Packing houses for potatoes, onions and citrus need a multihead weighing and packing line. It takes loose produce from a bin at one end and hands closed packs of set weight to workers, who crate them at the other. Today each pack is topped up by hand, which is slow and gives produce away. One crop goes out in film bags and in clipped net bags on the same day, and a further kind of pack may be added later. The hall is dusty, and splashed when it is cleaned. The line comes in modules, because the hall has only a forklift.

| Need | Target or limit |
|---|---|
| Volume | 25 lines a year |
| Works cost | at most €170,000 a line |
| Produce | pieces of 40 to 80 mm |
| Portions | 1 to 4 kg |
| Output | 60 packs of 1 kg a minute |
| Mean overweight | at most 10 g on 2 kg |
| Space, in one line | 6.0 x 12.5 m, 4.0 m high |
| Heaviest lift on site | 800 kg |
| Supplies | 3 x 400 V, N, PE, 50 Hz, fused at 25 A; air at 6 bar, G3/8 |
| Film | reels 570 mm wide, core 76 mm |
| Net | tubular, opens to 190 mm diameter |
| Crating | three places, packs 500 to 800 mm above the floor, each place holding 80 kg |
| Washing | whatever holds weighed produce comes off without tools |
| Protection | IP54 |
| Raised working places | ISO 14122-3: rails at least 1,100 mm high, gaps at most 500 mm |
| Moving parts | out of reach to ISO 13857, or stopped in time to ISO 13855 |

**Design reasoning**

## Lift once, then let it fall

The produce has to be weighed, split between packers and dropped into bags. With the weigher on the floor, every packer needs its own elevator, and a weighed portion smears over several cleats on the way up. I lift the loose produce once and put the weigher on a platform above the packers.

The heights follow from the bottom up. The bagger's funnel ends at 1,664 mm. The chute above it needs 445 mm to carry a portion sideways at 39°, so the deck's underside is at 2,120 mm. The hopper rims come to 2,840 mm and the elevator's head axis to 3,390 mm. The whole stands 3.5 m high.

The elevator rises 2.73 m. A belt without cleats at 18° would need 8.4 m of floor for that, and the line would grow to about 17 m. At 43° with 60 mm cleats it takes 2.9 m. A feeder belt without cleats at 18° under the bin meters the produce onto it. Friction in the worm gears and under the belts should hold both inclines when power goes, so no motor has a brake; this is to be tested.

## Fourteen hoppers in a row

Each portion is the sum of about four hoppers, picked by the controller. While four refill, ten remain, which gives 210 sums of four. If one hopper's fill scatters by 60 g, four scatter by 120 g, and the sums lie about 120 x 2.5 / 210 = 1.4 g apart. Ten hoppers would leave six and 15 sums, 20 g apart, which misses the 10 g target.

A ring of hoppers is more compact, but it drops everything into a central funnel, and two streams would need that funnel split. A straight row at 155 mm pitch stands over two belts, 160 mm to either side of its middle. Each hopper has a front and a rear door, so any hopper can serve either belt. The hoppers are 136 mm wide inside and hold over 5.5 litres; a quarter of 4 kg needs about 1.5. Half the bottom opens toward each belt, so there is no neck to jam.

The elevator's stream is 680 mm wide and the row 2,170. Two vibrating trays therefore throw 45° outward, and two guides on each part the stream. A closed box under each tray floor keeps it stiff; I estimate its lowest mode at 84 Hz against a 50 Hz drive, still to be tested.

## Forty-two small movements

Doors and channel flaps make 42 axes. Steppers would give softer motion but need 42 motors and drives. The cost aim decides for 16 mm air cylinders on three valve terminals. A 46 mm stroke at 400 mm/s takes 0.12 s.

At 60 packs a minute each belt gets a portion every 2 s, and at 0.9 m/s those are 1.8 m apart. The row is 2.0 m long between its outer hoppers. Each door has its own valve, so the controller can open the hoppers one after another as the belt passes and keep a portion in one heap.

Below each belt's head, on the right at the foot of a slide, a vane turns 90° and sends the portion inward to a bagger or outward. On the right the outward leg feeds the net clipper; on the left it is free for a later packer.

## Film and net fix the tubes

Film 570 mm wide round a 170 mm tube (534 mm) leaves up to 36 mm for the lapped seam. Net that opens to 190 mm has a girth of 597 mm, which suits a 150 mm square tube. Square also lets the funnel's floor run into it without a step.

The bagger's jaws close with 50 mm cylinders: 1,963 mm² x 0.6 = 1,180 N. One jaw rod guides; the other has 0.7 mm of play, because a carrier 30 K warmer grows 0.32 mm over the 460 mm between the rods.

The clipper's punch shears two 2 mm wires at about 940 N each. Together that is 1,880 N, more than its 63 mm cylinder gives (1,870 N before friction). One fork is 2.5 mm shorter, so the wires part in turn.

## Packs at hand height

A film bag hangs below jaws at 840 mm and lands on a belt at about 167 mm, too low to work at. Cleated belts at 26° lift the bags to turning tables with tops at 695 mm. The clipper's exit is lower, so its table stands at 590 mm on short feet.

With 80 kg at its edge, a table on a central bearing alone would see 785 N x 0.73 m = 570 N m of tilt. Four castors under the disc take most of it. Midway between two of them the load still overhangs by 305 mm, or 240 N m, which the top's own 59 kg only just balances (579 N x 0.43 m = 250 N m). That is too little, so each table needs two more castors, on rails between the legs of the two sides that have none. At 508 mm from the middle they would cut the overhang to 233 mm: 183 N m against 579 N x 0.50 m = 290 N m. A sprung friction wheel inside the rim gives 11.7:1, and so 4 rpm.

## Platform and rails

The deck is welded from 100 x 80 x 5 tube on six columns. Rail posts stand up to 1,022 mm apart. At 300 N/m a post takes 307 N on a 1,110 mm lever. A 25 x 25 x 2 tube would reach 260 N/mm², above the yield of S235. Solid 25 mm bar stays at 131, and bends 20 mm where ISO 14122-3 allows 30.

## Made without moulds, except one piece

At 25 lines a year I use sawn and drilled tube, laser-cut and bent sheet, and turned or milled bar. Weigher, chutes and belt beds are 304; frames, bin and packer housings are painted S235, which is cheaper. The jaw carriers and seal bars are milled from 6061.

Hopper sheet is 2 mm, too thin for the door pins' fine thread, so punched collars are drawn to give it 4 mm. The 14 lane flaps, 350 a year, are moulded in acetal, because tongue, ribs and cylinder peg are then one piece. That asks for 0.6° of draft, 1.5 mm root radii and two slides. The ribs are nearly as thick as the tongue, so I accept sink marks.

Gearmotors, vibrators, load cells, cylinders, belts, ball bearings, printers and switchgear are bought.

## Order of assembly

Columns, deck, railings and ladder come first, then diverters and discharge belts. The weigher is built on the bench and lifted on by slings, which pass through its cheeks in front. Each bagger is lifted by fork pockets in its base beams and comes in from behind. Station, bag belts, clipper, elevator, feeder and tables follow. Cables and hoses are laid along the way, the feeds over the floor last.

## Check against the brief

- **Volume:** the processes suit 25 lines a year, and only the flap needs a mould; the hours a line takes are still to be worked out.
- **Cost:** not costed; the parts list must be priced against the €170,000 before release. Air cylinders, painted steel and bent sheet serve it.
- **Produce:** to be tested. Two 80 mm pieces pass the film tube side by side (166 mm bore) but not the net tube (146 mm), where they may bridge. If they do, the tube must be wider, and so must the net, which I'd have to ask of you.
- **Portions:** to be tested. The hoppers have room, but a bag over 280 mm long takes two film pulls, and one that stands over about 400 mm must lie down to pass the bagger's front sill. If it won't, the sill must go higher and its light curtain must be longer.
- **Output:** to be tested. The elevator brings 45 cleats a minute, so each must carry 1.3 kg, a full row of eleven 60 mm potatoes. Heavier packs will run slower.
- **Overweight:** to be tested. At 60 kg a minute a 2 kg pack leaves every 2 s, and ten hoppers are ready only if the other four refill and settle in that time.
- **Space:** met, 4.97 x 11.36 x 3.5 m in 6.0 x 12.5 x 4.0, which leaves 1.1 m of length for a fence at the feeder.
- **Heaviest lift:** the weigher, estimated at 680 kg; to be weighed.
- **Supplies:** the air port is G3/8. An estimated 14 kW is 20 A a phase, to be measured. A service socket at its full 16 A on top would pass 25 A, so the sockets are for use while the line stands.
- **Film and net:** the film's width and core are met: a 570 mm reel hangs on 76 mm chucks between arms 900 mm apart. The net has only 2 mm of slack round its tube (597 against 595 mm), so its run is to be tested.
- **Crating:** heights met, 590 and 695 mm within 500 to 800. The tables are meant for 100 kg over their middle, but 80 kg at the edge is missed: on four castors the top only just stays down. With six it is to be tested.
- **Washing:** to be tested. Hoppers unhook by hand, but their hoses must be slack enough or be unplugged.
- **IP54:** to be tested.
- **Raised places:** rails met, 1,119 mm high (at least 1,100) with gaps up to 465 (at most 500). The ladder misses: at 65° it counts as a stepladder, which needs treads 80 mm deep, and its rungs have 50. The deck's rear edge has no toe board under the weigher. The rungs must give way to treads at least 80 mm deep, and that edge needs a toe board like the others.
- **Moving parts:** missed. The feeder's tail lies open under the bin and needs a fence on site; where it runs and opens has to be settled with you, from how the bin is filled and its flap cleared. The hopper doors are within reach from the deck, and its ladder has no interlocked gate. It must get one with a key that whoever climbs up takes along: until it is back, the weigher stands still and its air is vented, so nobody can watch from the deck while the line runs. Its lock and its wiring are still to be worked out, as all six inputs of the safety relay are taken. The spare outlet leaves the left vane about 0.6 m from its mouth, so it must be closed until a packer stands there. The light curtains rely on a 0.1 s stop, to be measured.

Two more points stay open. Produce falls about 800 mm from the bagger's funnel to its jaws, the hardest drop in the line. Please tell me how much bruising each crop may show; if tests show more, a soft flap in the fill tube must break the fall. Paint in the bin will wear where produce rubs, so those faces must be changed to bare 304.

The model that follows doesn't yet show the new treads, toe board, gate and castors, nor the feeder's fence and a cover for the spare outlet. Each of them keeps someone from being hurt, so I can't release the line to you until all are in.

design.py (build123d, millimetres) builds the pieces and their assembly, and ends with product, the parts list, where each made piece names the folder of its shop programs. Its other words: bodies: what moves as one, the first standing still; joins: how the copies of a body hold; joints: a tree, each at 0 in the pose drawn; stops: copies that meet at the end of a range; loops: pins that close a linkage; couples: gears, screws, belts and cables; followers: pushed along until they touch; springs: their two ends; cables: drawn only; order: each copy with the way it comes from, and how far; show: about six seconds of the product at work; stands: false if it is held, hung or bolted down; mounted: what a wall, door or bench holds; carries: the load of its use; yearly: how many are made in a year; spec: the ratings, loads, sizes and flows of such a product; drives: what moves each axis; tools: tool points with their payload; harnesses: wires and cables with their ends, holds and runs, cut to length. Part 1 of 10:

FILE: design.py
"""Weighing and packing line for potatoes, onions and citrus.

A hopper feeder and an elevator bring the produce to a 14-lane combination weigher on a platform. Two belts and two
diverters lead the portions to two vertical baggers and a net clipper; belts lift the bags onto three rotary tables.

Origin: on the floor, under the front left corner of the deck. Sizes, features, pieces, then the erection of the line.
"""

import math
from collections import defaultdict, namedtuple
from contextlib import contextmanager
from functools import cache
from itertools import accumulate, cycle

from build123d import *


RIGHT, BACK, UP = Vector(1, 0, 0), Vector(0, 1, 0), Vector(0, 0, 1)
LEFT, FRONT, DOWN = -RIGHT, -BACK, -UP
BOTH = (-1, 1)
CUT = Mode.SUBTRACT


def polar(centre, radius, degrees):
    return centre[0] + radius * math.cos(math.radians(degrees)), centre[1] + radius * math.sin(math.radians(degrees))


def about(size, middle=0):
    return middle - size / 2, middle + size / 2


# ---------------------------------------------------------------- sizes
# Tube sections are (width, height, wall).

TUBE_CORNER = 1.5  # outside radius, in walls
LONGEST_BEND = 2350

# Worm gearmotors with an IEC 63 motor: size 040, and size 050 on the feeder
GEAR_CENTRES, GEAR_FOOT, GEAR_HOLES = 40, 50, (60, 70)
GEAR_BORE, GEAR_SLEEVE, TIGHT_SHAFT = 18, 78, 18.02
Gear = namedtuple("Gear", "centres foot holes screw bore sleeve out")  # out: from the wall that carries it to its middle
SMALL_GEAR, LARGE_GEAR = Gear(GEAR_CENTRES, GEAR_FOOT, GEAR_HOLES, 6, GEAR_BORE, GEAR_SLEEVE, 82), Gear(50, 60, (70, 80), 8, 19, 92, 89)
PRE_STAGE = 50
KEY_W, KEY_L, KEY_SEAT = 6, 50, 3.5  # DIN 6885
SHELF_T, PAD_W, PAD_H = 8, 124, 44  # the pads under the head bearings; on the drive side the pad is bent to a shelf
MOTOR_GLAND = (56, 138, GEAR_CENTRES + 78)
BEARING_HOLES, BEARING_FLANGE = 90, 11  # UCFL 204
LEG, LEG_END = (40, 40, 2), 120  # the legs of stands, and their lower end
FEET = {"Leg foot": LEG_END, "Low leg foot": 15}
FOOT_ANCHORS, FOOT_COLLAR = 66, 22
HINGE_OFF = 5  # a door hinge's axis, in front of the door and beside the carcass
HINGE_HEEL, HINGE_SEAM = 20, 40

# Platform
DECK_L, DECK_D, DECK_UNDER = 3940, 2100, 2120
MIDDLE = DECK_L / 2
BEAM = (100, 80, 5)
EDGE = BEAM[0] / 2
BEAM_Z, BEAM_TOP = DECK_UNDER + BEAM[1] / 2, DECK_UNDER + BEAM[1]
TREAD_T, TREAD_INSET = 3, 10
DECK_TOP = BEAM_TOP + TREAD_T
LANDING_W, LANDING_END = 640, 3230
BAY = 1400
COLUMN_X = (MIDDLE - BAY, MIDDLE, MIDDLE + BAY)
JOIST_Y = (550, 1450)
COLUMN, COLUMN_END, HEAD_T = (100, 100, 4), 50, 8
INNER_LEG, INNER_LEG_L, LEG_BOLTS = (90, 90, 5), 1880, (90, 280, 470)
UPPER_BOLTS = {"Column": (1580, 1870), "Cable column": (1725, 1870)}  # the inner leg reaches up to the braces
FOOT_PLATE, FOOT_T, ANCHORS = 220, 10, 170
BRACE, BRACE_RUN = (70, 50, 3), 385
CLEAT_AT, CLEAT_LANES, CLEAT_H = 70, about(20), 24  # the cable cleat on a front brace: from the brace's foot, and its two bores
HEAD_BOLTS = (130, 515)
# x, y, turn of the braces, number of braces, turn of the leg bolts
COLUMNS = [(COLUMN_X[0], EDGE, 0, 2, 180), (COLUMN_X[2], EDGE, 90, 2, 0), (COLUMN_X[2], DECK_D - EDGE, 180, 2, 0),
           (COLUMN_X[0], DECK_D - EDGE, 270, 2, 180), (MIDDLE, EDGE, 90, 1, 180), (MIDDLE, 1330, 90, 1, 0)]
POST, RAIL = (25, 25), (25, 25, 2)  # solid posts: 131 N/mm2 and 20 of give under the 300 N/m of ISO 14122-3
POST_END, KNEE_Z, RAIL_Z, TOE_H, TOE_T = 2125, 2845, 3310, 168, 2
RAIL_LINK_Z, RAIL_LINK_T = 3270, 12
BAYS = {"Front": 835, "Short": 690, "Side": 1022}  # between the middles of posts
PANELS = {"Front": ("Short", "Front"), "Short": ("Short",), "Side": ("Side", "Side"), "Landing": ("Side",)}
PANEL_L = {kind: sum(BAYS[bay] for bay in bays) + POST[0] for kind, bays in PANELS.items()}
PANEL_INSET = 15
# kind, order of its bays, place
PANEL_PLACES = [("Front", 1, Pos(PANEL_INSET, 0)), ("Short", 1, Pos(MIDDLE - PANEL_L["Short"] / 2, 0)), ("Front", -1, Pos(DECK_L - PANEL_INSET - PANEL_L["Front"], 0)),
                ("Side", 1, Pos(DECK_L, PANEL_INSET) * Rot(0, 0, 90)), ("Side", 1, Pos(0, PANEL_INSET + PANEL_L["Side"]) * Rot(0, 0, -90)),
                ("Landing", 1, Pos(0, LANDING_END - PANEL_INSET) * Rot(0, 0, -90)),
                ("Landing", 1, Pos(LANDING_W, LANDING_END - PANEL_INSET - PANEL_L["Landing"]) * Rot(0, 0, 90)),
                ("Short", 1, Pos(DECK_L - PANEL_INSET, DECK_D) * Rot(0, 0, 180))]
PANEL_BEAMS = ("Front", "Front", "Front", "Right", "Left", "Left", "Landing side", "Rear")
STRINGER, RUNG, LADDER_LEAN, LADDER_FOOT_T, TOP_STEP_T = (60, 25, 2), (50, 25, 2), 25, 6, 5
RUNGS, RUNG_PITCH, FIRST_RUNG = 8, 245, 235
LADDER_TOP = LANDING_END + 36
HANDRAIL_D, HANDRAIL_WALL, HANDRAIL_BEND, HANDRAIL = 21.3, 2, 80, [(3200, 2850), (3990, 1325), (3990, 620)]
WEIGHER_LEG_X, WEIGHER_BOLT_IN = 1140, 55
HOPPER_Y, BELT_OFF = 950, 160  # the row of hoppers, and the discharge belts to either side of it
BELT_STANDS = (0, BAY - 22)  # from the middle of the deck toward a belt's tail
DIVERTER_OFF, DIVERTER_BOLTS = 1185, 180
CABLE_TRAY_T, CABLE_TRAY_H = 1.5, 45
SIDE_TRAY_W, SIDE_TRAY_Y = 130, (200, 1800)  # beside the right cross beam
SIDE_TRAY_X = COLUMN_X[2] + EDGE + SIDE_TRAY_W / 2
CROSS_TRAY_W, CROSS_TRAY_X, CROSS_TRAY_Y = 50, (740, COLUMN_X[2] + EDGE), 620
TRAY_LEVEL, COLUMN_TIES, COLUMN_LANES, JOIST_TIE = DECK_UNDER + 12, (1900, 1630, 1200, 770), about(50), 950
SIDE_TRAY_DROPS = [(590, 850), (870, 990), (1130, 1390)]  # openings in its floor
SIDE_TRAY_TIE_Y, SIDE_TRAY_LANES = 860, {"air": -14, "front belt": 0, "sockets": 14}

# Weigher, from the middle of the row of hoppers at the height of their rims; pairs are (y, z)
RIM_Z = 2840
WEIGHER = Vector(MIDDLE, HOPPER_Y, RIM_Z)
LANES, LANE_PITCH = 14, 155
LANE_X = [(k - (LANES - 1) / 2) * LANE_PITCH for k in range(LANES)]
PAIR_X = [x + LANE_PITCH / 2 for x in LANE_X[::2]]  # two lanes share a vibrator
FRAME_TUBE = (50, 50, 3)
FRAME_IN, FRAME_OUT = WEIGHER_LEG_X - FRAME_TUBE[0] / 2, WEIGHER_LEG_X + FRAME_TUBE[0] / 2
WEIGHER_LEG_Y = (JOIST_Y[1] - HOPPER_Y, DECK_D - EDGE - HOPPER_Y)
WEIGHER_FLOOR, WEIGHER_FOOT_T = DECK_TOP - RIM_Z, 8
LOW_RAIL_Z, TOP_RAIL_Z, WEIGHER_REAR = -190, 205, 1220
SIDE_LOW, SIDE_TOP = LOW_RAIL_Z - FRAME_TUBE[1] / 2, TOP_RAIL_Z + FRAME_TUBE[1] / 2
CHEEK_T, CHEEK_EYE, COVER_T, COVER_LIP, COVER_SCREW_Y = 5, (50, 15), 2, 12, 800
HOPPER_W, HOPPER_L, HOPPER_T, HOPPER_WALL = 136, 300, 2, 54  # inside; 5.6 litres
DOOR_PIVOT, DOOR_SLOPE, DOOR_L, DOOR_W = (-165, -70), 45, 220, 134
DOOR_PIN_D, DOOR_PIN_L, DOOR_PIN_END, DOOR_PIN_FLATS = 8, HOPPER_W + HOPPER_T + 0.5, 5, 6
DOOR_THREAD = (DOOR_PIN_D, 0.75)
PIVOT_D, PIVOT_THREAD, PIVOT_TIP = 10, 6, 6  # shoulder screws
DRAWN_H, DOOR_HUB_H, LINK_PIN = 2, 1.5, 6  # the collars drawn in the sheet for threads and pins, and the pins of a door's cylinder
DOOR_PAD, DOOR_PAD_Y = (60, 44, 6, 1.5), 165  # embossed in a door: its top, corner radius and height
DOOR_EAR = -82  # from the pivot to the cylinder's pin, degrees
DOOR_LINKS = {"front": (75, 126), "rear": (56, 150)}  # the pin's radius and the cylinder's slope
LINK_L, LINK_STROKE = 216, 46  # ISO 6432 16 x 50 between its eyes, 2 short of its end
LINK_X = DOOR_W / 2 - HOPPER_T - 6
CELL_X, CELL_Y, CELL_Z = (-68, 46), (-260, -HOPPER_L / 2 - HOPPER_T), (5, 95)
CELL_LIVE, CELL_DEAD, LIVE_PLATE = [(x, 48) for x in about(100)], (-190, -244), (124, 58)
CELL_DOWEL = 8  # the dead end has a bolt where the hopper's weight pulls, and a dowel where it presses
HANGER_H, HANGER_GUSSET = 65, 100  # the hopper's front wall above its rim, and the gussets of its sides
CELL_BEAM_REAR, CELL_TUBE, CELL_TUBE_Z = -170, (80, 80, 3), 140
FRONT_BEAM_T, HOSE_SLOT_Y = 4, -323
CELL_GLAND, CYLINDER_PORTS = (sum(CELL_X) / 2, CELL_Y[0] - 16, 55), {"A": (0, 15, 11), "B": (0, 23, 90)}
CHANNEL_Y, CHANNEL_Z, CHANNEL_T = (125, 740), 15, 1.5
VIBRATOR_Y, TRAY_VIBRATOR_Y, BEARER_Z, BEARER_W, BEARER_T = 550, 930, LOW_RAIL_Z + FRAME_TUBE[1] / 2, 280, 4
VIBRATOR_FEET, SPRING_LEAN, THROW = 200, 20, 1.4
TROUGH_SCREWS = [(x, y) for x in about(120) for y in about(80, 15)]
CHANNEL_STUDS, STUD_D, STUD_HEAD, KEYHOLE = (-60, 100), 8, 14, 12  # headed studs that take a keyhole
VIBRATOR_GLANDS = {"Lane vibrator": (0, 152, 48), "Tray vibrator": (0, -152, 48)}
TRAY_W, TRAY_Y, TRAY_Z, TRAY_T = 1080, (670, 1210), 125, 2.5
KEEL, KEEL_Y, KEEL_FOOT, KEEL_T, TRAY_SOLE_T = (1040, 400, 110), 950, 200, 2, 10  # the closed box under a tray
TRAY_X = about(LANES * LANE_PITCH / 2)
# The trays throw outward as much as forward, and two guides part each half of the elevator's stream in three
TRAY_SKEW, TRAY_GUIDE, TRAY_GUIDE_Y = 45, (6, 50), 1080
TRAY_GUIDES = {"Inner tray guide": (105, 20, 425), "Outer tray guide": (210, 61, 770)}  # start from the middle of the weigher, turn, length
TRAY_MAT_X, TRAY_MAT_Y, TRAY_MAT_T = (12, 400), (930, 1120), 8  # under the elevator's stream
FLAP_HINGE, FLAP_SLOPE, FLAP_PIN, FLAP_LINK_SLOPE = (390, 192), 30, (-185, 5), 77
FLAP_UNDER, FLAP_T, FLAP_RIB, FLAP_BORE, FLAP_PEG, LUG_X = -20, 3, 2.8, 10.3, 5.9, -8.3
DRAFT, FLAP_ROOT = 0.6, 1.5
FLAP_BEAM_Y, FLAP_BEAM_Z, FLAP_BEAM_T, LUG_T = (300, 390), (245, 350), 4, 4
AIR_MAIN = (21.3, 2)
VALVES, VALVE_PITCH, VALVE_L, VALVE_TOP, VALVE_SCREWS = 16, 12, 240, 50, 180
VALVE_AIR, VALVE_BUS = (VALVE_L / 2 + 10, 18, 12), (VALVE_L / 2 + 10, 18, 34)
# Each row of cylinders has a valve terminal in its middle: the beam, the terminal's place, and where the hoses and the supply lie beside it
VALVE_ROWS = {"front door": ("Cell beam", Pos(LINK_X, -282, CELL_Z[1] + FRONT_BEAM_T), 12, 65),
              "rear door": ("Vibrator bearer", Pos(-LINK_X, VIBRATOR_Y - BEARER_W / 2, -212) * Rot(90, 0, 0), -14, 16),
              "flap": ("Flap beam", Pos(0, 355, FLAP_BEAM_Z[1]), -18, 19)}
HOSE_TIES, SUPPLY_TIES, TIE_HOLES = [x - 130 for x in LANE_X[LANES // 2 + 2:]], (372, 682, 840), 14  # from the terminal
CELL_TIES = [(x + 140, -290, CELL_Z[1]) for x in LANE_X[:-1]]
COIL_TIES = [(x + 130, VIBRATOR_Y + BEARER_W / 2, -212) for x in LANE_X[:-1]]
ROD_HEAD = (1.6, 0.4)  # across and high, in diameters of its rod
RISER_TIES = {name: (x, VIBRATOR_Y - BEARER_W / 2, -212) for name, x in (("cells", 1050), ("valves", 1090))}
CHEEK_TIES = {"cells": [(-130, -20), (230, -90)], "front door": [(-130, -60), (230, -130)], "flap": [(420, 190), (420, 40)]}
WEIGHER_TRAY_W, WEIGHER_TRAY_Y, WEIGHER_TRAY_Z = 130, (470, 1130), -410  # along the right legs
LEVEL_SENSOR, SENSOR_WINDOW, SENSOR_BRACKET_T, STEM_W, STEM_Y = (1145, 160), 26, 4, 10, 762
LEVEL_TIES = (TOP_RAIL_Z - 110, LOW_RAIL_Z - 60)
BRUSH, BRUSH_D, BRUSH_W, BRUSH_LIFT = (545, 250), 200, 2140, 60
CARRIER, CARRIER_Z, BRUSH_ARM_T, BRUSH_POST_D, BRUSH_GUIDE_D = (40, 40, 3), 378, 6, 20, 20.5
CARRIER_TOP = CARRIER_Z + CARRIER[1] / 2
BRUSH_BELT_X, BRUSH_GEAR_X, BRUSH_PULLEY, BRUSH_PAD_W, BRUSH_PAD_T = 6 * LANE_PITCH, 985, 60, 84, 12
BRUSH_GEAR_Z = CARRIER_TOP + BRUSH_PAD_T + GEAR_FOOT
SPINDLE, SPINDLE_L, SPINDLE_NECK, NUT_ARM = (190, 355), 240, -FLAP_BEAM_T - 0.2, (20, 50)
SPINDLE_THREAD, SPINDLE_FLAT = (12, SPINDLE_L - 24), (5, 22)

# Belt conveyors, from the axis of the head pulley, with +y toward the tail
PULLEY_D, PULLEY_WALL, PULLEY_GAP, TAIL_GAP, CROWN = 88.9, 3.2, 5, 9, 0.5  # the heads of the jack screws pass beside a tail roller
SIDE_T, BED_T, GUARD_T, BELT_T, BED_CLEAR = 4, 2, 2, 3, 130
TAKE_UP, SHORT_TAKE_UP, TAIL_IN, AXLE_D, AXLE_OUT = (40, 60), (10, 10), 45, 20, 16  # travel to slack and to tight; the tail roller's place before the end of the run
NARROW, MEDIUM, WIDE = 270, 380, 700  # between the sides
DISCHARGE_HEAD, DISCHARGE_Z, DISCHARGE_L, DISCHARGE_WALL = 1170, 2350, 2900, (-70, 230)
GUARD_SCREW = (53, 120)  # of a tail guard, from the end of the run
RIDGE_EAVES = 150  # of the inner sides, under the hoppers
BAGGER_OFF = 715  # from the middle of the deck to a fill tube
TAKE_AWAY_Y, TAKE_AWAY_Z, TAKE_AWAY_SLOPE, TAKE_AWAY_RUNS = (-1060, -1300), 825, 26, (1610, 850)
TAKE_AWAY_SIDE, TAKE_AWAY_TILT, TAKE_AWAY_LEG_Y, TAKE_AWAY_LEG = 156, 10, 210, (80, 750)
ELEVATOR_HEAD, ELEVATOR_SLOPE, ELEVATOR_L, ELEVATOR_LEGS = (2080, 3390), 43, 4050, (920, 2670)
FEEDER_HEAD, FEEDER_SLOPE, FEEDER_L, FEEDER_LEGS = (5050, 1350), 18, 2750, (330, 2320)
TIE_Z, BIN_T = 350, 3
BOOT_SILL = 160  # over the elevator's tail
TAIL_PAN = (-950, 175, 230, (-60, 122))  # reach up the belt, behind the tail and under the axis, and the lid's edge
# The feed bin, from the feeder's tail, upright. The foot of its back is a flap, which the lever lifts to let soil and left-overs out
BIN_KNEE, BIN_SLOPE, BIN_FLOOR, BIN_FLAP_L, BIN_FLAP_LIFT, BIN_KNOB = (490, 520), 42, 480, 466, 25, (-150, 24)
LEVER_D, LEVER_BEND, LEVER_DROP, LEVER = 16, 24, 54, [(WIDE / 2 + 8, 0), (-378, 0), (-402, 420), (-390, 590)]
BIN_PIVOT = polar(polar(BIN_KNEE, 215, 180 + BIN_SLOPE), BIN_T + LEVER_D / 2 + 1, 90 + BIN_SLOPE)
SHOE_R, SHOE_ARC, SHOE_W, SHOE_T, SHOE_TAIL, CLEAT_MARGIN = 400, 34, 45, 4, 30, 60  # in the knee of a bag belt
BIN_STOP = (620, 430)  # from the feeder's tail
LEG_TIES = {"Elevator head leg": (350, 1250, 2150), "Feeder head leg": (350, 900)}  # cable ties, from the leg's foot
TAKE_AWAY_TIES = [polar((0, -18), run, -TAKE_AWAY_SLOPE) for run in (1400, 1100, 800, 500)]

# Diverters, from the middle of the throat at the underside of the deck
THROAT, CHUTE_D, CHUTE_T, THROAT_TOP = 330, 274, 2, 150
SADDLE_Z, OUTLET_X, OUTLET_Z, BAGGER_OUTLET_Z = -130, (370, 580), -575, -445
VANE_Z, VANE_L, VANE_T, VANE_LEAN, PANE_T = -115, 205, 3, 45, 3
ACTUATOR_SCREWS, ACTUATOR_PORTS = 56, {"A": (-8, 92, 0), "B": (8, 92, 0)}
VANE_SHAFT_D, VANE_SQUARE, SQUARE_L, VANE_BUSH = 16, 10.95, 14, 20

# Rotary tables
TABLES = [(1222, -1778, -1, "Leg foot"), (2692, -2032, -1, "Leg foot"), (4165, -2120, 1, "Low leg foot")]  # x, y, side of the drive, feet
TABLE_TURN, TABLE_GEARBOX_L = -2, 210
TABLE_D, TABLE_Z, DISC_T, RIM_H, RIM_T = 1470, 695, 4, 59, 3
DISC_UNDER = TABLE_Z - DISC_T
TABLE_LEGS, TABLE_RAIL_Z, TABLE_TIE_Z = 1016, 610, 190
TABLE_RAIL, TABLE_TIE = (40, 40, 4), (30, 30, 2)
TABLE_FRAME_TOP = TABLE_RAIL_Z + LEG[1] / 2
WHEEL_D, WHEEL_SQUEEZE, MOTOR_PLATE_T = 125, 0.5, 5
WHEEL_TURN = 18  # from the middle of the rear rail
WHEEL_AT = polar((0, 0), TABLE_D / 2 - RIM_T - WHEEL_D / 2 + WHEEL_SQUEEZE, 90 + WHEEL_TURN)
SWING_X, SWING, SWING_STUD, SWING_HEAD = 370, 1, (16, MOTOR_PLATE_T + 0.2), (38, 6)  # the motor plate's pivot on the rail, and its way in degrees
SWING_PILOT, SWING_SHANK, SWING_THREAD = (12, 6), TABLE_RAIL[1] + 3, 14
TABLE_SPRING_X, TABLE_SPRING_D, TABLE_SPRING_WIRE, TABLE_SPRING_COILS, TABLE_SPRING_FREE, TABLE_SPRING_L = 110, 24, 3, 13, 114, 80
NIP_WALLS, NIP_GAP = 140, 4  # the guards beside the wheel, and what they leave to rim and disc
STARTER_PLATE_T, STARTER_SCREWS = 3, [(30, 0, z) for z in about(60)]
STARTER_GLANDS = {"in": (52, -40, -329), "out": (22, -40, -329), "motor": (84, -40, -200)}
BAG_STOP_T, BAG_STOP_SCREW = 4, 28  # and its screw, below the top of a leg
CASTOR_D, CASTOR_OFF, TABLE_BEARING_Z = 50, 430, 660  # a castor near each leg

# Cabinets, from the middle of the back wall, with the door toward +x
CABINET_D, CABINET_W, CABINET_H, CABINET_T, CABINET_DOOR = 205, 690, 814, 2, 15
CABINET_RETURN, GASKET, GASKET_W, GASKET_SQUEEZE = 20, (678, 794), 10, 1.6  # the ends' flanges, and the outside of the seal that lies on them
LATCH_GRIP = CABINET_DOOR + CABINET_T
CABINET_LATCH_Z, CABINET_SWITCH_Z, CABINET_FAN_Z = 362, 215, -190
CABINET_FEET, CABINET_RAIL, BARB = 724, (40, 40, 4), 0.4
WEIGHER_CABINET = (3545, DECK_D - EDGE - CABINET_RAIL[0] / 2, DECK_TOP + 100 + CABINET_H / 2)
PANEL_DISPLAY_Z, PANEL_METER_Z, PANEL_COLUMNS, PANEL_ROWS = 300, 200, about(76), (130, 60, -10, -80)
# The devices under a panel's display, by row: the outer one and the inner one
PANEL_DEVICES = {"Control panel": {PANEL_METER_Z: ("Panel controller",) * 2, **dict(zip(PANEL_ROWS, [
                     ("Red stop button", "White pilot lamp"), ("White pilot lamp", "Emergency stop"), ("Green start button",) * 2, ("Red stop button", "Black jog button")]))},
                 "Clipper panel": dict(zip(PANEL_ROWS, [("Emergency stop",), ("Red stop button", "Green start button")]))}
PANEL_DEVICES["Left control panel"] = PANEL_DEVICES["Control panel"]
ENTRY, FLOOR_ENTRY, WALL_ENTRY, OUTLET_FILTER = (124, 70), (127, 210), (127, -245), (135, 270)  # cut-out, and places from the back wall
DECK_STOP_Z = 310  # in the door of the weigher's cabinet

# The weigher's switchgear, from the middle of its mounting plate, which faces -y
MOUNT_W, MOUNT_H, MOUNT_T, MOUNT_OFF = 646, 780, 2.5, 18
MOUNT = Vector(WEIGHER_CABINET) + FRONT * (CABINET_T + MOUNT_OFF)
DUCT_W, DUCT_D, DUCT_L, DUCT_PITCH, DUCT_SLOT = 50, 70, 528, 22, 14
DUCT_Z, DIN_RAIL_Z = (-355, -135, 105, 355), (-245, -15, 230)
RISER_X = (DUCT_L + DUCT_W) / 2
DUCT_RIVETS, RISER_RIVETS = about(440), about(600)
DIN_RAIL = (35, 7.5)  # IEC 60715
TIERS = (-32, -54)  # the rows of terminals on a unit
EARTH_SCREW, FRAME_EARTH_Z, RING_T = (110, -87), -320, 1
BRIDGE_H, LOOM_X, LOOM_Y, LOOM_Z = 5, 215, -120, -90  # where the door's loom is tied: on the door, on the wall, and the height of both
BOARD_H, BOARD_T, BOARD_OFF, BOARD_PEG = 107, 1.6, 26, 4
# width, rail, middle
BOARDS = {"Weighing board": (324, 1, -99), "Vibrator board": (384, 0, -66)}
LINE_AMPS = 22
COILS = LANES + 2  # the left tray, the lanes, the right tray
LINK_NETS = ("+5V", "GND", "DATA", "CLOCK", "LATCH", "BLANK", "ZERO1", "ZERO2")
FIELD_NETS = [*[("+24S", "GND", "VALVE_A", "VALVE_B", "GND")] * 3, ("+24V", "GND", "SCREEN_A", "SCREEN_B", "GND"), ("DRIVE_A", "DRIVE_B", "GND"), ("+24V", "GND", "LEVEL"),
              ("+24S", "DUMP"), *[("+24V", "GND", f"READY{packer}", f"DONE{packer}") for packer in (1, 2, 3)], ("FEED", "FEED", "GND", "SAFE")]
# Sockets: the place along the board, its lower or upper edge, and the nets from pin 1; a fifth pin takes the cable's screen
SOCKETS = {"Weighing board": {**{f"J{k}": ((k - 7.5) * DUCT_PITCH, -1, ("+5VA", f"SP{k}", f"SN{k}", "GND", "GND")) for k in range(1, LANES + 1)},
                              **{f"J{15 + k}": ((k - 6.5) * DUCT_PITCH, 1, nets) for k, nets in enumerate(FIELD_NETS)}, "J26": (5.5 * DUCT_PITCH, 1, LINK_NETS)},
           "Vibrator board": {**{f"J{k + 1}": ((k - 8 + k // 8) * DUCT_PITCH, -1, (f"COIL{k + 1}", "N", "PE")) for k in range(COILS)},
                              "J17": (0, -1, ("V1", "N", "PE", "V2")), "J18": (6 * DUCT_PITCH, 1, LINK_NETS)}}
# Cables and hoses: kind and diameter
CELL_CABLE, BUS_CABLE, SENSOR_CABLE = ("4x0.25 screened cable", 5.3), ("4x0.5 screened twisted-pair cable", 6), ("3x0.34 cable", 4.6)
COIL_CABLE, MOTOR_CABLE, SOCKET_CABLE, MAINS_CABLE = ("3x0.75 cable", 5.7), ("4x1.5 screened cable", 8.5), ("3x2.5 cable", 9), ("5x6 cable", 15)
RESET_CABLE = ("6x0.34 cable", 6)
STOP_CABLE, BOND, LANE_HOSE, SUPPLY_HOSE = ("4x0.5 cable", 5.7), ("1x6 cable", 6.5), ("PU hose 4x2.5", 4), ("PU hose 8x6", 8)
# What passes the two entry plates: place on the plate, and diameter
WALL_PORTS = {"cells": (-16, -17, 24), "front door": (10, -20, 6), "rear door": (24, -20, 6), "flap": (38, -20, 6), "level": (50, -20, 4.6),
              "coils": (20, 15, 27.4), "brush": (-20, 18, 8.5), "rear belt": (-6, 18, 8.5), "earth": (48, 18, 6.5)}
FLOOR_PORTS = {"mains": (-48, -16, 15), "sockets": (24, -16, 9), "front belt": (-24, 18, 8.5), "screen": (-6, 18, 6), "stop": (10, 18, 6), "dump": (24, 18, 4.6),
               "feed": (44, -16, 11), "line": (46, 16, 23)}

# A packer's switchgear, from the middle of its cabinet's back wall, which faces -y
PACKER_RAIL_L, PACKER_DUCT_L, PACKER_RAIL_Z, PACKER_DUCT_Z, PACKER_LOOM_Z, PACKER_FAN_OUT_Z = 640, 572, -165, -40, -270, -335
BAGGER_GEAR = {"Valve block": -272, "Stepper drive": -195, "Packer controller": -107, "Power supply": -17, "Heat controller": 54, "Contactor": 118, "Packer breakers": 220}
CLIPPER_GEAR = {piece: x for piece, x in BAGGER_GEAR.items() if piece not in ("Stepper drive", "Heat controller")}
FEED_CABLE, STEPPER_CABLE, HEATER_CABLE, FEED_AMPS = ("5x2.5 cable", 11), ("4x1 screened cable", 7.5), ("3x0.75 silicone flex cable", 6.4), 12
COUPLE_CABLE = ("2x0.22 screened silicone flex type J thermocouple extension cable", 4)
BAGGER_PORTS = {"loom": (-36, 0, 35.8), "belt": (2, 0, 8.5), "line": (36, 0, 23)}
CLIPPER_PORTS = BAGGER_PORTS | {"loom": (-36, 0, 23.2)}
LINE_X, LINE_Y, LINE_Z = COLUMN_X[2] + 150, 1750, 24  # the way of the feeds over the floor
FLOOR_BEND, CONDUIT_LEAST = 150, 90
TRUNK_CONDUIT, BRANCH_CONDUIT, LEAD_CONDUIT = "conduit 36", "conduit 29", "conduit 17"  # crush-proof, wherever the feeds lie on the floor

# Baggers, from the floor under the fill tube; pairs are (y, z)
BAGGER_W, BAGGER_T, BAGGER_FRONT, BAGGER_REAR, BAGGER_END = 900, 3, -450, 1300, 1390
BAGGER_IN = BAGGER_W - 2 * BAGGER_T
BASE_BEAM, BASE_Z, BAGGER_FEET = (60, 200, 5), 195, (-340, 1215)
FORK_POCKET, FORK_POCKET_Y, FORK_POCKET_Z = (160, 50, 10), about(800, 500), 140
BASE_TOP = BASE_Z + BASE_BEAM[1] / 2
SILL_Z, ROOF_Z, ROOF_T, GUARD_DOOR, BAGGER_RAIL = 580, 1300, 4, 20, (*LEG[:2], 4)
ROOF_UNDER = ROOF_Z - ROOF_T
BAGGER_CABINET_Y, BAGGER_CABINET_Z = (175, -100), 880
FILL_D, FILL_Z, FUNNEL_D, FUNNEL_H = 170, (990, 1595), 370, 68
NECK_R, NECK_H, NECK_LAP, FORMING_T = (86, 87.5), 260, 9, 8  # inside the left and right half; each runs 9 degrees past the front
COLLAR_T, COLLAR_FLAT = 1.5, 2  # the sheet, and the flat between two rolled strips
WING_W, WING_SLOPE, WING_SPREAD, WING_KNEE, WING_GAP = 584, 45, (42, 61), 42, 32
WING_ROLLS = ([(50, 33), (95, 39), (155, 31)], [(77, 38), (130, 45)])  # radii and angles: every strip of film has the same way within 1
HOLDER_T, HOLDER_Y, TUBE_CLAMP, TUBE_CLAMP_Z, TUBE_CLAMP_LUG = 10, (-165, -115), (220, 12), 270, (120, 10)
TUBE_CLAMP_SLIT = 3
FORMING_SCREWS = [(x, -125) for x in about(250)]
PULL_D, PULL_Z, PULL_PLATE = 70, (1055, 1235), (45, 51)
PULL_X = FILL_D / 2 + BELT_T + PULL_D / 2
PULL_ARM, PULL_OPEN, PULL_SLOT, PULL_SPRING = 75, 5, 3, (105, 970)  # the arm's outer face from the motor, its swing, the motor's take-up, the spring's place
PULL_SPRING_D, PULL_SPRING_WIRE, PULL_SPRING_COILS, PULL_SPRING_FREE = 20, 3, 76, 273
HOOK_TAB, HOOK_HOLE, HOOK_WEB, HOOK_IN = (12, 31), 6, 3.5, 2.2  # the tab for a hook, its hole, the web before its tip, and how far inside the spring's end the hook bears
PULL_SPRING_L = 2 * (PULL_X + PULL_ARM - HOOK_TAB[1] + HOOK_WEB + HOOK_IN)
ARM_HINGE_D, ARM_HINGE_L, ARM_HINGE_BARREL = 20, 240, 140
STEPPER_HOLES = [(x, z) for x in about(69.6) for z in about(69.6)]  # NEMA 34
SEAM_Z, SEAM_CYLINDERS, SEAM_STROKE, SEAM_Y = 1140, 130, 7, -FILL_D / 2 - 2  # the bar meets the strip on the tube 3 before its cylinders' end
JAW_Z, JAW_STROKE, JAW_SPARE, JAW_RODS, JAW_ROD_D, JAW_SPAN = 840, 95, 5, 460, 25, 205  # the jaws meet with stroke to spare
ROD_PLAY = {"Jaw rod": 0.04, "Floating jaw rod": 0.7}  # one rod guides, the other lets the carriers grow by 30 K
HEAT_BREAK, BAR_SCREW_SEAT = 10, (11, 10)  # and the counterbores of the screws that pass it
BAR, CARRIER_BAR, SEAM_BAR, BAR_CHAMFER = (340, 30, 60), (530, 40, 60), (280, 30, 20), 5
KNIFE_SLIT, KNIFE_POCKET, KNIFE_LAND = (290, 4), (286, 13), 6  # between centres, and width
KNIFE, KNIFE_BACK, BLADE_T, BEVEL = (284, 26, 12), 11, 2, 25
ROOT_R = 0.5  # inside corners of what is hardened
BAR_SCREWS, KNIFE_CYLINDERS, KNIFE_STROKE = 316, 180, 10
BULKHEAD_T, JAW_PLATE_T, JAW_PLATE_H, JAW_NOSE, JAW_BUSH, FINE_PITCH = 8, 15, 100, 36, 32, 1.5
GANTRY_W, GANTRY_Y, GANTRY_Z, GANTRY_T, GANTRY_BAR, PRINTER_X, PRINTER_Y = 680, (155, 840), 1672, 8, (40, 55), -150, 600
PLATEN_L, PRINT_GAP = 60, 1.5
# The film goes from the reel over the feed roller, under the dancer, over the turning roller, and under the printer and the entry roller to the collar
ENTRY_ROLLER, TURNING_ROLLER, FEED_ROLLER, TURNING_PIN = (358, 1345), (1330, 1345), (1345, 1200), 10
ENTRY_KNEE = polar(ENTRY_ROLLER, 13, 170)  # of the entry roller's hooked slot: its weight and the film's pull both seat it
DANCER, DANCER_L, DANCER_HEEL, DANCER_DROP = (1350, 1050), 260, 80, 30
REEL, REEL_D, REEL_W = (1700, 470), 400, 570
REEL_ARM_T, JOURNAL_D, REEL_BUSH, REEL_BUSH_T = 8, 20, 36, 6
SPLICE_TABLE, SPLICE_H, SPLICE_CLAMP_X = Pos(0, 1432, 720) * Rot(13, 0, 0), 140, -420  # its face lies along the film, between reel and feed roller
STAY_W, STAY_T = 580, 4
VENT_AT, VENT_HOLE, VENT_D, VENT_H = (150, 295), 60, 215, 100  # on the roof of a bagger's cabinet, toward its panel
CONSOLE_W, CONSOLE_Y, CONSOLE_Z = 240, (-280, 245), (1292, 1440)  # over the right bagger's cabinet
TERMINAL, TERMINAL_AT, TERMINAL_SOCKET, PRINTER_LINK = (200, 200, 145), (108, -175), (-40, 108, 90), (95, 0, -240)
BRAKE_DISC_D, BRAKE_DISC_T, BRAKE_R, BRAKE_NOSE, BRAKE_REACH, BRAKE_STROKE = 170, 6, 65, 22, 11, 1
BRAKE_PORTS, BRAKE_HOSE_X, BACK_TIES = {"A": (-26, 0, -38), "B": (-26, 0, -26)}, 400, (600, 1050)
MARK_SENSOR, DANCER_SENSOR, SENSOR_TAIL = (REEL_W / 2 - 20, 900), (REEL_W / 2 + 50, BAGGER_REAR - BAGGER_T, 1100), (0, 0, -38)
CURTAIN_SCREWS = about(600)
BAGGER_GRID, BAGGER_GRID_PEGS = (-350, 415), (-145, 180)  # the light curtain across the exit, behind the strips
HEATER, HEATER_Y = 6, 15  # square tubular heaters, and their place behind the sealing face
HEATER_GLANDS = {"Jaw heater": ((BAR[0] / 2 + 30, 0, 23), RIGHT), "Seam heater": ((SEAM_BAR[0] / 2 + 8, 0, SEAM_BAR[2] / 2 + 14), UP)}
LOOM_OFF, LOOM_ENTRY, LOOM_HOLE_Z, BULKHEAD_TIES, ROOF_TIES = 340, (300, 380), 1170, (660, 980), (520, 10, -230)
FRONT_TIE, ROOF_HOLE, FEED_LEAD_ENTRY, GUARD_SWITCH_GLAND = (190, -340), (-400, 775), (1240, 1230), (0, 27, -12)
LEAD_OFF = {"Film feed roller": 17, "Exit drum": 30, "Belt drum": 24}  # of a motor roller's lead, below its axis

# Net clipper, from the floor under the middle of its front
CLIPPER_AT, CLIPPER_W, CLIPPER_D, CLIPPER_H = (4170, -1050), 640, 1040, 1225
CLIPPER_CABINET = Pos(CLIPPER_W / 2 + 2 + CABINET_RAIL[0], CABINET_W / 2 + 20, 760)
CLIPPER_ROOF_T, CLIPPER_BACK_T, CLIPPER_EAVES, CLIPPER_WAIST, CLIPPER_SKIRT, CLIPPER_BEARER_Z = 2, 4, 1155, 745, 110, 500
CLIPPER_SILL, CLIPPER_DOOR_T, CLIPPER_SWITCH_Z = 640, 3, 690  # the glazed side is a door
LIGHT_GRID, LIGHT_GRID_Z, LIGHT_GRID_PEGS = (20, 28, 420), 935, about(360)  # across the exit
EXIT_DRUM, EXIT_TAIL, EXIT_DRUM_D = (-250, 605), (185, 605), 138
CLIPPER_BEARER, EXIT_FLANGE = (*LEG[:2], 4), 36
EXIT_FOOT, EXIT_BOLT_X, EXIT_BOLT_Y = CLIPPER_BEARER_Z + LEG[1] / 2, 213, (LEG[0] / 2, CLIPPER_D - LEG[0] / 2)
# The upper belt, from the axis of its drum, with +y toward its nose; it floats on the rear bar, and the front bar lands on two posts
UPPER_DRUM, UPPER_FALL, UPPER_RUN, UPPER_LIFT = (170, 825), 5, 435, 10
UPPER_BARS, UPPER_BAR_D, UPPER_PIN = ((75, 10), (325, 10)), 20, 12
UPPER_BELT = Pos(0, *UPPER_DRUM) * Rot(0, 0, 180) * Rot(-UPPER_FALL, 0, 0)
NET_TUBE, NET_FLOOR, NET_SLOPE, NET_RUN = (150, 150, 2), 985, 25, 650  # its floor at the back wall
# The net feed: a belt on each flank of the net tube, on an arm that swings about its motor roller
NET_ROLLER_D, NET_BELT_W, NET_BELT_Z, NET_AXLE_D = 60, 95, 18, 20
NET_SHELF_Y, NET_SHELF_Z, NET_ARM_T, NET_SPRING_Y, NET_OPEN, NET_GRIP = 790, 762, 6, 690, 6, 0.8
NET_DRIVE, NET_NOSE = (225, 950), (NET_TUBE[0] / 2 + NET_GRIP + BELT_T + NET_ROLLER_D / 2, 455)
NET_FLANGE_T, NET_KNOBS, NET_FUNNEL_SLOPE, NET_FUNNEL_L = 6, [(x, 130) for x in about(220)], 28, 330
HEAD_Y, CLIP_Z, GATHER, GATHER_SWING, PUNCH_Y = (330, 340), 735, (40, 555), 75, 290
BOLSTER, BOLSTER_Z, HEAD_WINDOW, HEAD_SILL = (40, 30), 615, (170, 197), 655
PUNCH, PUNCH_LEG, PUNCH_THROAT, PUNCH_BLADE, BLADE_EDGE = (24, 36, 202), 8, 167, 3, 0.05
PUNCH_CROWN, PUNCH_EDGE, PUNCH_STAGGER, PUNCH_FLARE, PUNCH_STROKE, PUNCH_SPARE = 180, 185, 2.5, 2, 172, 3  # from its top: the forks' crowns, and the blade's edge
CLIP_W, CLIP_H, CLIP_R, CLIP_L = 12, 5.4, 3, 23  # the outside of a crimped clip, and its wire: 10.4 mm2 inside, on 9.5 mm2 of net
CLIP_WIRE, CLIP_WIRES, WIRE_HOLE, WIRE_Z, STAPLE_GROOVE = 2, about(PUNCH[1] - PUNCH_LEG), 2.5, 885, 0.25
MANDREL_THREAD, MANDREL_D, MANDREL_W, MANDREL_STROKE, MANDREL_Z, MANDREL_L = 18, 14, CLIP_W + 2 * (STAPLE_GROOVE - CLIP_WIRE), 6, 2.5, 30
MANDREL_H, MANDREL_SEAT, MANDREL_STUD = 11, 10, (4, 5)  # the die's height, its seat on the plunger, and the plunger's stud
GUIDE_W, GUIDE_Z, GUIDE_SCREWS, FEEDER_STUD_Z = 56, (-17, 39), [(x, 24) for x in about(30)], 24  # from the wires
WIRE_FEEDER_L, WIRE_FEEDER_W, WIRE_FEEDER_TOP, GRIPPER_X, WIRE_FEEDER_PORTS = 110, 42, 52, (60, 95), {"A": (120, -5, 28), "B": (120, 5, 28)}
WIRE_ENTRY_Y, WIRE_EYES = 1030, [(x, 1160) for x in about(24, 230)]  # in the roof and in the head plate
GATHER_T, GATHER_PAIRS, GATHER_SHANK, GATHER_SHAFT_L = 6, (66, 44), 21, 90  # a pair of arms on each shaft, astride the punch
NECK_W, NECK_Z = 6, (-1.5, 3.5)  # what the shut arms leave open, about the clip
ANVIL_W, ANVIL_L, ANVIL_RIB, ANVIL_SCREW_Z = 32, GATHER_PAIRS[1] - GATHER_T, (CLIP_W - 0.1, -21, NECK_Z[0]), (-40, -75)
CUTTING_PAD = (16, 8, 8)
DRUMS, MAST_H, SIGNAL = [(x, 920) for x in about(260)], 600, (260, 70)
CLIPPER_TIES, DRUM_TIE = [(540, z) for z in (420, 800)], (120, 230)
# The level infeed belt, from the axis of its drum, with +y toward its tail; the transfer chute comes in square from its left
INFEED_HEAD, INFEED_TURN, INFEED_L, INFEED_WALL, INFEED_NOSE = (0, 1335, 1215), -7, 880, (-55, 150), (-60, 21, 238)  # the left wall's nose: start, turn, length
INFEED = Pos(INFEED_HEAD) * Rot(0, 0, INFEED_TURN)
TRANSFER_X, TRANSFER_Y, TRANSFER_SLOPE = (-722, -125), about(308, 435), 23
TRANSFER_TOP = DECK_UNDER + OUTLET_Z - INFEED_HEAD[2] - 4
INFEED_LEAD = (250, 600)  # in the back wall

# Operator's station on the right front column
SCREEN_FOOT, SCREEN_LEAN = (-110, 1300), 20
SOCKET_BOX = (COLUMN_X[0] + 38, -STARTER_PLATE_T, 1180)
SOCKET_GLANDS, STOP_GLAND, SCREEN_SOCKET, DUMP_SOCKET = [(74, -16, z) for z in about(40)], (0, -25, -51), (100, 8, 245), (-42, 8, 0)
AIR_OUTLETS = [(x, 10, z) for x in (52, 72) for z in (-16, 0, 16)]  # three for the weigher, three for the packers

# ---------------------------------------------------------------- materials and the list of pieces

STEEL, STAINLESS, ALUMINIUM = "mild steel S235", "stainless steel 304", "aluminium 6061-T6"
GREY, DARK_GREY, TABLE_GREY = "#8f8e88 paint", "#6c6b66 paint", "#898c93 paint"
YELLOW, WHITE, BLUE = "#d9c81e paint", "#f1f0f0 paint", "#1c3f94 paint"
BRUSHED, ZINC, BLACK, BELT_BLUE, BELT_GREEN = "stainless steel", "zinc steel", "black plastic", "#1f78d1 plastic", "#1f3a3a plastic"

PIECES, MAKERS = {}, {}


def listed(name, entry):
    def register(maker):
        PIECES[name], MAKERS[name] = entry, cache(maker)
        return MAKERS[name]
    return register


def made(name, material, finish, **more):
    return listed(name, {"folder": name.lower().replace(" ", "_"), "material": material, "finish": finish, **more})


def bought(name, what, material, finish, grams, **more):
    return listed(name, {"bought": what, "material": material, "finish": finish, "grams": grams, **more})


def thread(d, pitch, start, way, length, male=False):
    return {"male": male, "d": d, "pitch": pitch, "from": list(start), "to": list(Vector(start) + way * length)}


# ---------------------------------------------------------------- features, called inside BuildPart

# A profile along x is drawn in (y, z), one along y in (x, z), one along z in (x, y).
VIEWS = {"x": (Plane.YZ, RIGHT), "y": (Plane.XZ, BACK), "z": (Plane.XY, UP)}


def outline(points):
    """A closed sketch through corners (u, v) or (u, v, radius)."""
    corners, stops = [Vector(p[:2]) for p in points], []
    for k, corner in enumerate(corners):
        radius = points[k][2] if len(points[k]) > 2 else 0
        a, b = ((corners[n % len(corners)] - corner).normalized() for n in (k - 1, k + 1))
        half = math.radians(a.get_angle(b)) / 2
        if radius:
            reach = radius / math.tan(half)
            stops.append((corner + a * reach, corner + (a + b).normalized() * (radius / math.sin(half) - radius), corner + b * reach))
        else:
            stops.append((corner,))
    with BuildSketch() as sketch:
        with BuildLine():
            for before, here in zip(stops[-1:] + stops, stops):
                if (before[-1] - here[0]).length > 1e-6:
                    Line(before[-1], here[0])
                if len(here) == 3:
                    ThreePointArc(*here)
        make_face()
    return sketch.sketch


def rectangle(u, v, radius=0):
    return [(u[0], v[0], radius), (u[1], v[0], radius), (u[1], v[1], radius), (u[0], v[1], radius)]


def mirrored(half):
    """A whole outline from its right half."""
    return half + [(-p[0], *p[1:]) for p in reversed(half) if p[0]]


def slot(a, b, width):
    middle = (Vector(a) + Vector(b)) / 2
    with BuildSketch() as sketch:
        SlotCenterPoint(middle, b, width)
    return sketch.sketch


def prism(axis, profile, span, mode=Mode.ADD, at=Location()):
    """Extrudes a profile (corners or a sketch) along an axis, over span."""
    plane, way = VIEWS[axis]
    sketch = outline(profile) if isinstance(profile, list) else profile
    extrude(at * Pos(way * span[0]) * plane.location * sketch, span[1] - span[0], dir=(at * Pos(way)).position - at.position, mode=mode)


def block(x, y, z, mode=Mode.ADD):
    with Locations((sum(x) / 2, sum(y) / 2, sum(z) / 2)):
        Box(abs(x[1] - x[0]), abs(y[1] - y[0]), abs(z[1] - z[0]), mode=mode)


def boss(d, points, way, length, mode=Mode.ADD):
    with Locations(*[Plane(p, z_dir=way) for p in points]):
        Cylinder(d / 2, length, align=(Align.CENTER, Align.CENTER, Align.MIN), mode=mode)


def drill(d, points, way, depth):
    boss(d, points, way, depth, CUT)


def turned(profile, way=UP, centre=(0, 0, 0), mode=Mode.ADD):
    """Revolves corners (radius, height) about the axis through centre."""
    revolve(Plane(centre, z_dir=way).location * Plane.XZ.location * outline(profile), Axis(centre, way), mode=mode)


def tie_holes(points, across, into, depth, d=6):
    """Pairs of holes for cable ties."""
    drill(d, [Vector(p) + across * side for p in points for side in about(TIE_HOLES)], into, depth)


def gland(point, way, d=20, length=18):
    """A cable gland or hose fitting on a bought unit, from its mouth."""
    turned([(0, 0), (0.3 * d, 0), (0.45 * d, 0.2 * length), (0.45 * d, 0.7 * length), (d / 2, 0.7 * length), (d / 2, length), (0, length)], -way, point)


def hexagon(flats, span, mode=Mode.ADD):
    prism("z", [polar((0, 0), flats / math.sqrt(3), 60 * k) for k in range(6)], span, mode)


def bend_radius(t):
    return t if t < 3 else 1.25 * t if t < 6 else 1.5 * t


def folded(axis, path, t, span, at=Location()):
    """Sheet of thickness t, bent along axis. path is one of its faces; the metal lies to the left of it."""
    points = [Vector(p) for p in path]
    ways = [(b - a).normalized() for a, b in zip(points, points[1:])]
    near, far = [], []
    for point, a, b in zip(points, ways[:1] + ways, ways + ways[-1:]):
        turn, r = a.cross(b).Z, bend_radius(t)
        other = point + UP.cross(a + b) * (t / (1 + a.dot(b)))
        radii = (0, 0) if abs(turn) < 1e-9 else (r + t, r) if turn > 0 else (r, r + t)
        near.append((point.X, point.Y, radii[0]))
        far.append((other.X, other.Y, radii[1]))
    prism(axis, near + far[::-1], span, at=at)


def pan(width, height, depth, t):
    """A panel on y = 0 with four edges folded back, and open corners."""
    relief = 2 * (bend_radius(t) + t + 0.5)
    folded("z", [(-width / 2, depth), (-width / 2, 0), (width / 2, 0), (width / 2, depth)], t, about(height - relief))
    folded("x", [(depth, height / 2), (0, height / 2), (0, -height / 2), (depth, -height / 2)], t, about(width - relief))

def tube(section, length, mitres=(0, 0)):
    """Rectangular tube along x from 0; a mitre shifts its end by tan(angle) x y."""
    w, h, wall = section
    prism("x", rectangle(about(w), about(h), TUBE_CORNER * wall), (-w, length + w))
    prism("x", rectangle(about(w - 2 * wall), about(h - 2 * wall), (TUBE_CORNER - 1) * wall), (-w, length + w), CUT)
    a, b = (0.55 * w * math.tan(math.radians(m)) for m in mitres)
    prism("z", [(-a, -0.55 * w), (length - b, -0.55 * w), (length + b, 0.55 * w), (a, 0.55 * w)], (-h, h), Mode.INTERSECT)


def sawn(section, length, mitres=(0, 0)):
    with BuildPart() as piece:
        tube(section, length, mitres)
    return piece.part


def pipe(d, wall, span, way=UP):
    with BuildPart() as piece:
        turned(rectangle((d / 2 - wall, d / 2), span), way)
    return piece.part


def plate(axis, profile, span):
    with BuildPart() as piece:
        prism(axis, profile, span)
    return piece.part


def along(start, way, across):
    """The place of a tube that runs from start along way, with its width across."""
    return Plane(start, x_dir=way, z_dir=way.cross(across)).location


def moved(place, point):
    return (place * Pos(Vector(point))).position


def facing(point, way):
    """The place of a round piece whose z points along way."""
    return Plane(point, x_dir=BACK if abs(way.X) > 0.99 else RIGHT - way * way.X, z_dir=way).location


# ---------------------------------------------------------------- fasteners and units used throughout

HEX_HEADS = {6: (10, 4), 8: (13, 5.3), 10: (16, 6.4), 12: (18, 7.5)}  # across flats, height
CAP_HEADS = {5: (8.5, 4), 6: (10, 5), 8: (13, 6)}  # diameter, key
BUTTON_HEADS = {6: (10.5, 3.3, 4)}  # diameter, height, key
NUTS = {6: (10, 5.2), 8: (13, 6.8), 10: (16, 8.4)}  # across flats, height


def shank(d, length):
    turned([(0, 0), (0, -length), (d / 2 - 0.6, -length), (d / 2, 0.6 - length), (d / 2, 0)])


def make_hex_bolt(d, length):
    flats, height = HEX_HEADS[d]
    with BuildPart() as piece:
        shank(d, length)
        hexagon(flats, (0, height))
    return piece.part


def make_cap_screw(d, length):
    head, key = CAP_HEADS[d]
    with BuildPart() as piece:
        shank(d, length)
        boss(head, [(0, 0, 0)], UP, d)
        hexagon(key, (0.45 * d, d), CUT)
    return piece.part


def make_button_screw(d, length):
    head, height, key = BUTTON_HEADS[d]
    with BuildPart() as piece:
        shank(d, length)
        turned([(0, 0), (head / 2, 0), (head / 2, 0.25 * height), (0.65 * key, height), (0, height)])
        hexagon(key, (0.35 * height, height), CUT)
    return piece.part


def make_set_screw(d, length):
    with BuildPart() as piece:
        shank(d, length)
        hexagon(d / 2, (-d / 2, 0), CUT)
    return piece.part


def make_nut(d):
    flats, height = NUTS[d]
    with BuildPart() as piece:
        hexagon(flats, (0, height))
        drill(d, [(0, 0, 0)], UP, height)
    return piece.part


def standard(kind, norm, maker):
    def piece(*size):
        label = "M" + "x".join(map(str, size))
        if f"{kind} {label}" not in PIECES:
            listed(f"{kind} {label}", {"bought": f"{norm} {label}", "finish": BRUSHED})(lambda: maker(*size))
        return f"{kind} {label}"
    return piece


hex_bolt = standard("Hex bolt", "ISO4017", make_hex_bolt)
cap_screw = standard("Cap screw", "ISO4762", make_cap_screw)
button_screw = standard("Button screw", "ISO7380", make_button_screw)
set_screw = standard("Set screw", "ISO4026", make_set_screw)
nut = standard("Nut", "ISO4032", make_nut)


def shoulder_screw(shoulder):
    with BuildPart() as piece:
        shank(PIVOT_THREAD, shoulder + PIVOT_TIP)
        boss(PIVOT_D - 0.04, [(0, 0, 0)], DOWN, shoulder)
        boss(14, [(0, 0, 0)], UP, 4.5)
        hexagon(4, (1.5, 4.5), CUT)
    return piece.part


@bought("Short shoulder screw", "shoulder screw 10 x 12, M6 without undercut, with locking patch, A2", STAINLESS, BRUSHED, 13,
        threads=[thread(PIVOT_THREAD, 1, (0, 0, -12), DOWN, PIVOT_TIP, True)])
def make_short_shoulder_screw():
    return shoulder_screw(12)


def gear_feet(gear):
    return [(x, y, -gear.foot) for x in about(gear.holes[0]) for y in about(gear.holes[1])]


GEAR_FEET = gear_feet(SMALL_GEAR)


def make_worm_box(gear=SMALL_GEAR):
    """Output along x, motor toward +y, foot below."""
    foot, top, end = gear.foot, gear.centres + 31, gear.sleeve / 2
    with BuildPart() as piece:
        prism("x", rectangle((-foot, foot), (-foot, top), 12), about(gear.sleeve - 22))
        for z in ((-foot, 12 - foot), (top - 9, top)):
            block(about(gear.sleeve - 5), about(2 * foot - 12), z)
        boss(2 * foot - 12, [(2.5 - end, 0, 0)], RIGHT, gear.sleeve - 5)
        boss(foot + 10, [(0.5 - end, 0, 0)], RIGHT, gear.sleeve - 1)
        turned([(0, -foot - 6), (24, -foot - 6), (24, foot), (32, foot), (32, foot + 12), (45, foot + 12), (45, foot + 20), (0, foot + 20)], BACK, (0, 0, gear.centres))
        turned([(v, u) for u, v in mirrored([(end + 1, 0), (end + 1, 15.05), (10.1, 15.05), (10.1, 31)])], RIGHT, mode=CUT)
        drill(gear.screw, gear_feet(gear), UP, 15)
    return piece.part


def motor_gland(side):
    return side * MOTOR_GLAND[0], *MOTOR_GLAND[1:]


def make_motor():
    with BuildPart() as piece:
        turned([(0, 70), (45, 70), (45, 80), (54, 86), (54, 205), (61, 205), (61, 268, 16), (0, 268)], BACK, (0, 0, GEAR_CENTRES))
        fins = [polar((0, GEAR_CENTRES), r, 20 * k + turn) for k in range(18) for r, turn in ((52, -3), (60, -2), (60, 2), (52, 3))]
        prism("y", fins, (95, 200))
        prism("z", rectangle(about(76), (100, 176), 8), (GEAR_CENTRES + 35, GEAR_CENTRES + 98))  # terminal box
        for s in BOTH:
            gland(motor_gland(s), RIGHT * s)
        turned(rectangle((18, 40), (266, 268)), BACK, (0, 0, GEAR_CENTRES), CUT)  # fan inlet
    return piece.part


def make_worm_wheel(gear=SMALL_GEAR):
    with BuildPart() as piece:
        boss(30, [(-gear.sleeve / 2, 0, 0)], RIGHT, gear.sleeve)
        boss(60, [(-10, 0, 0)], RIGHT, 20)
        drill(gear.bore, [(-gear.sleeve / 2, 0, 0)], RIGHT, gear.sleeve)
        block(about(gear.sleeve), about(KEY_W), (0, gear.bore / 2 + 2.8), CUT)
    return piece.part


def make_gearmotor():
    with BuildPart() as piece:
        add([make_worm_box(), make_motor()])
    return piece.part


GEARMOTORS = {"Slow": (30, 35, 280), "Fast": (7.5, 11, 1120)}  # ratio, N m and degrees a second at the output
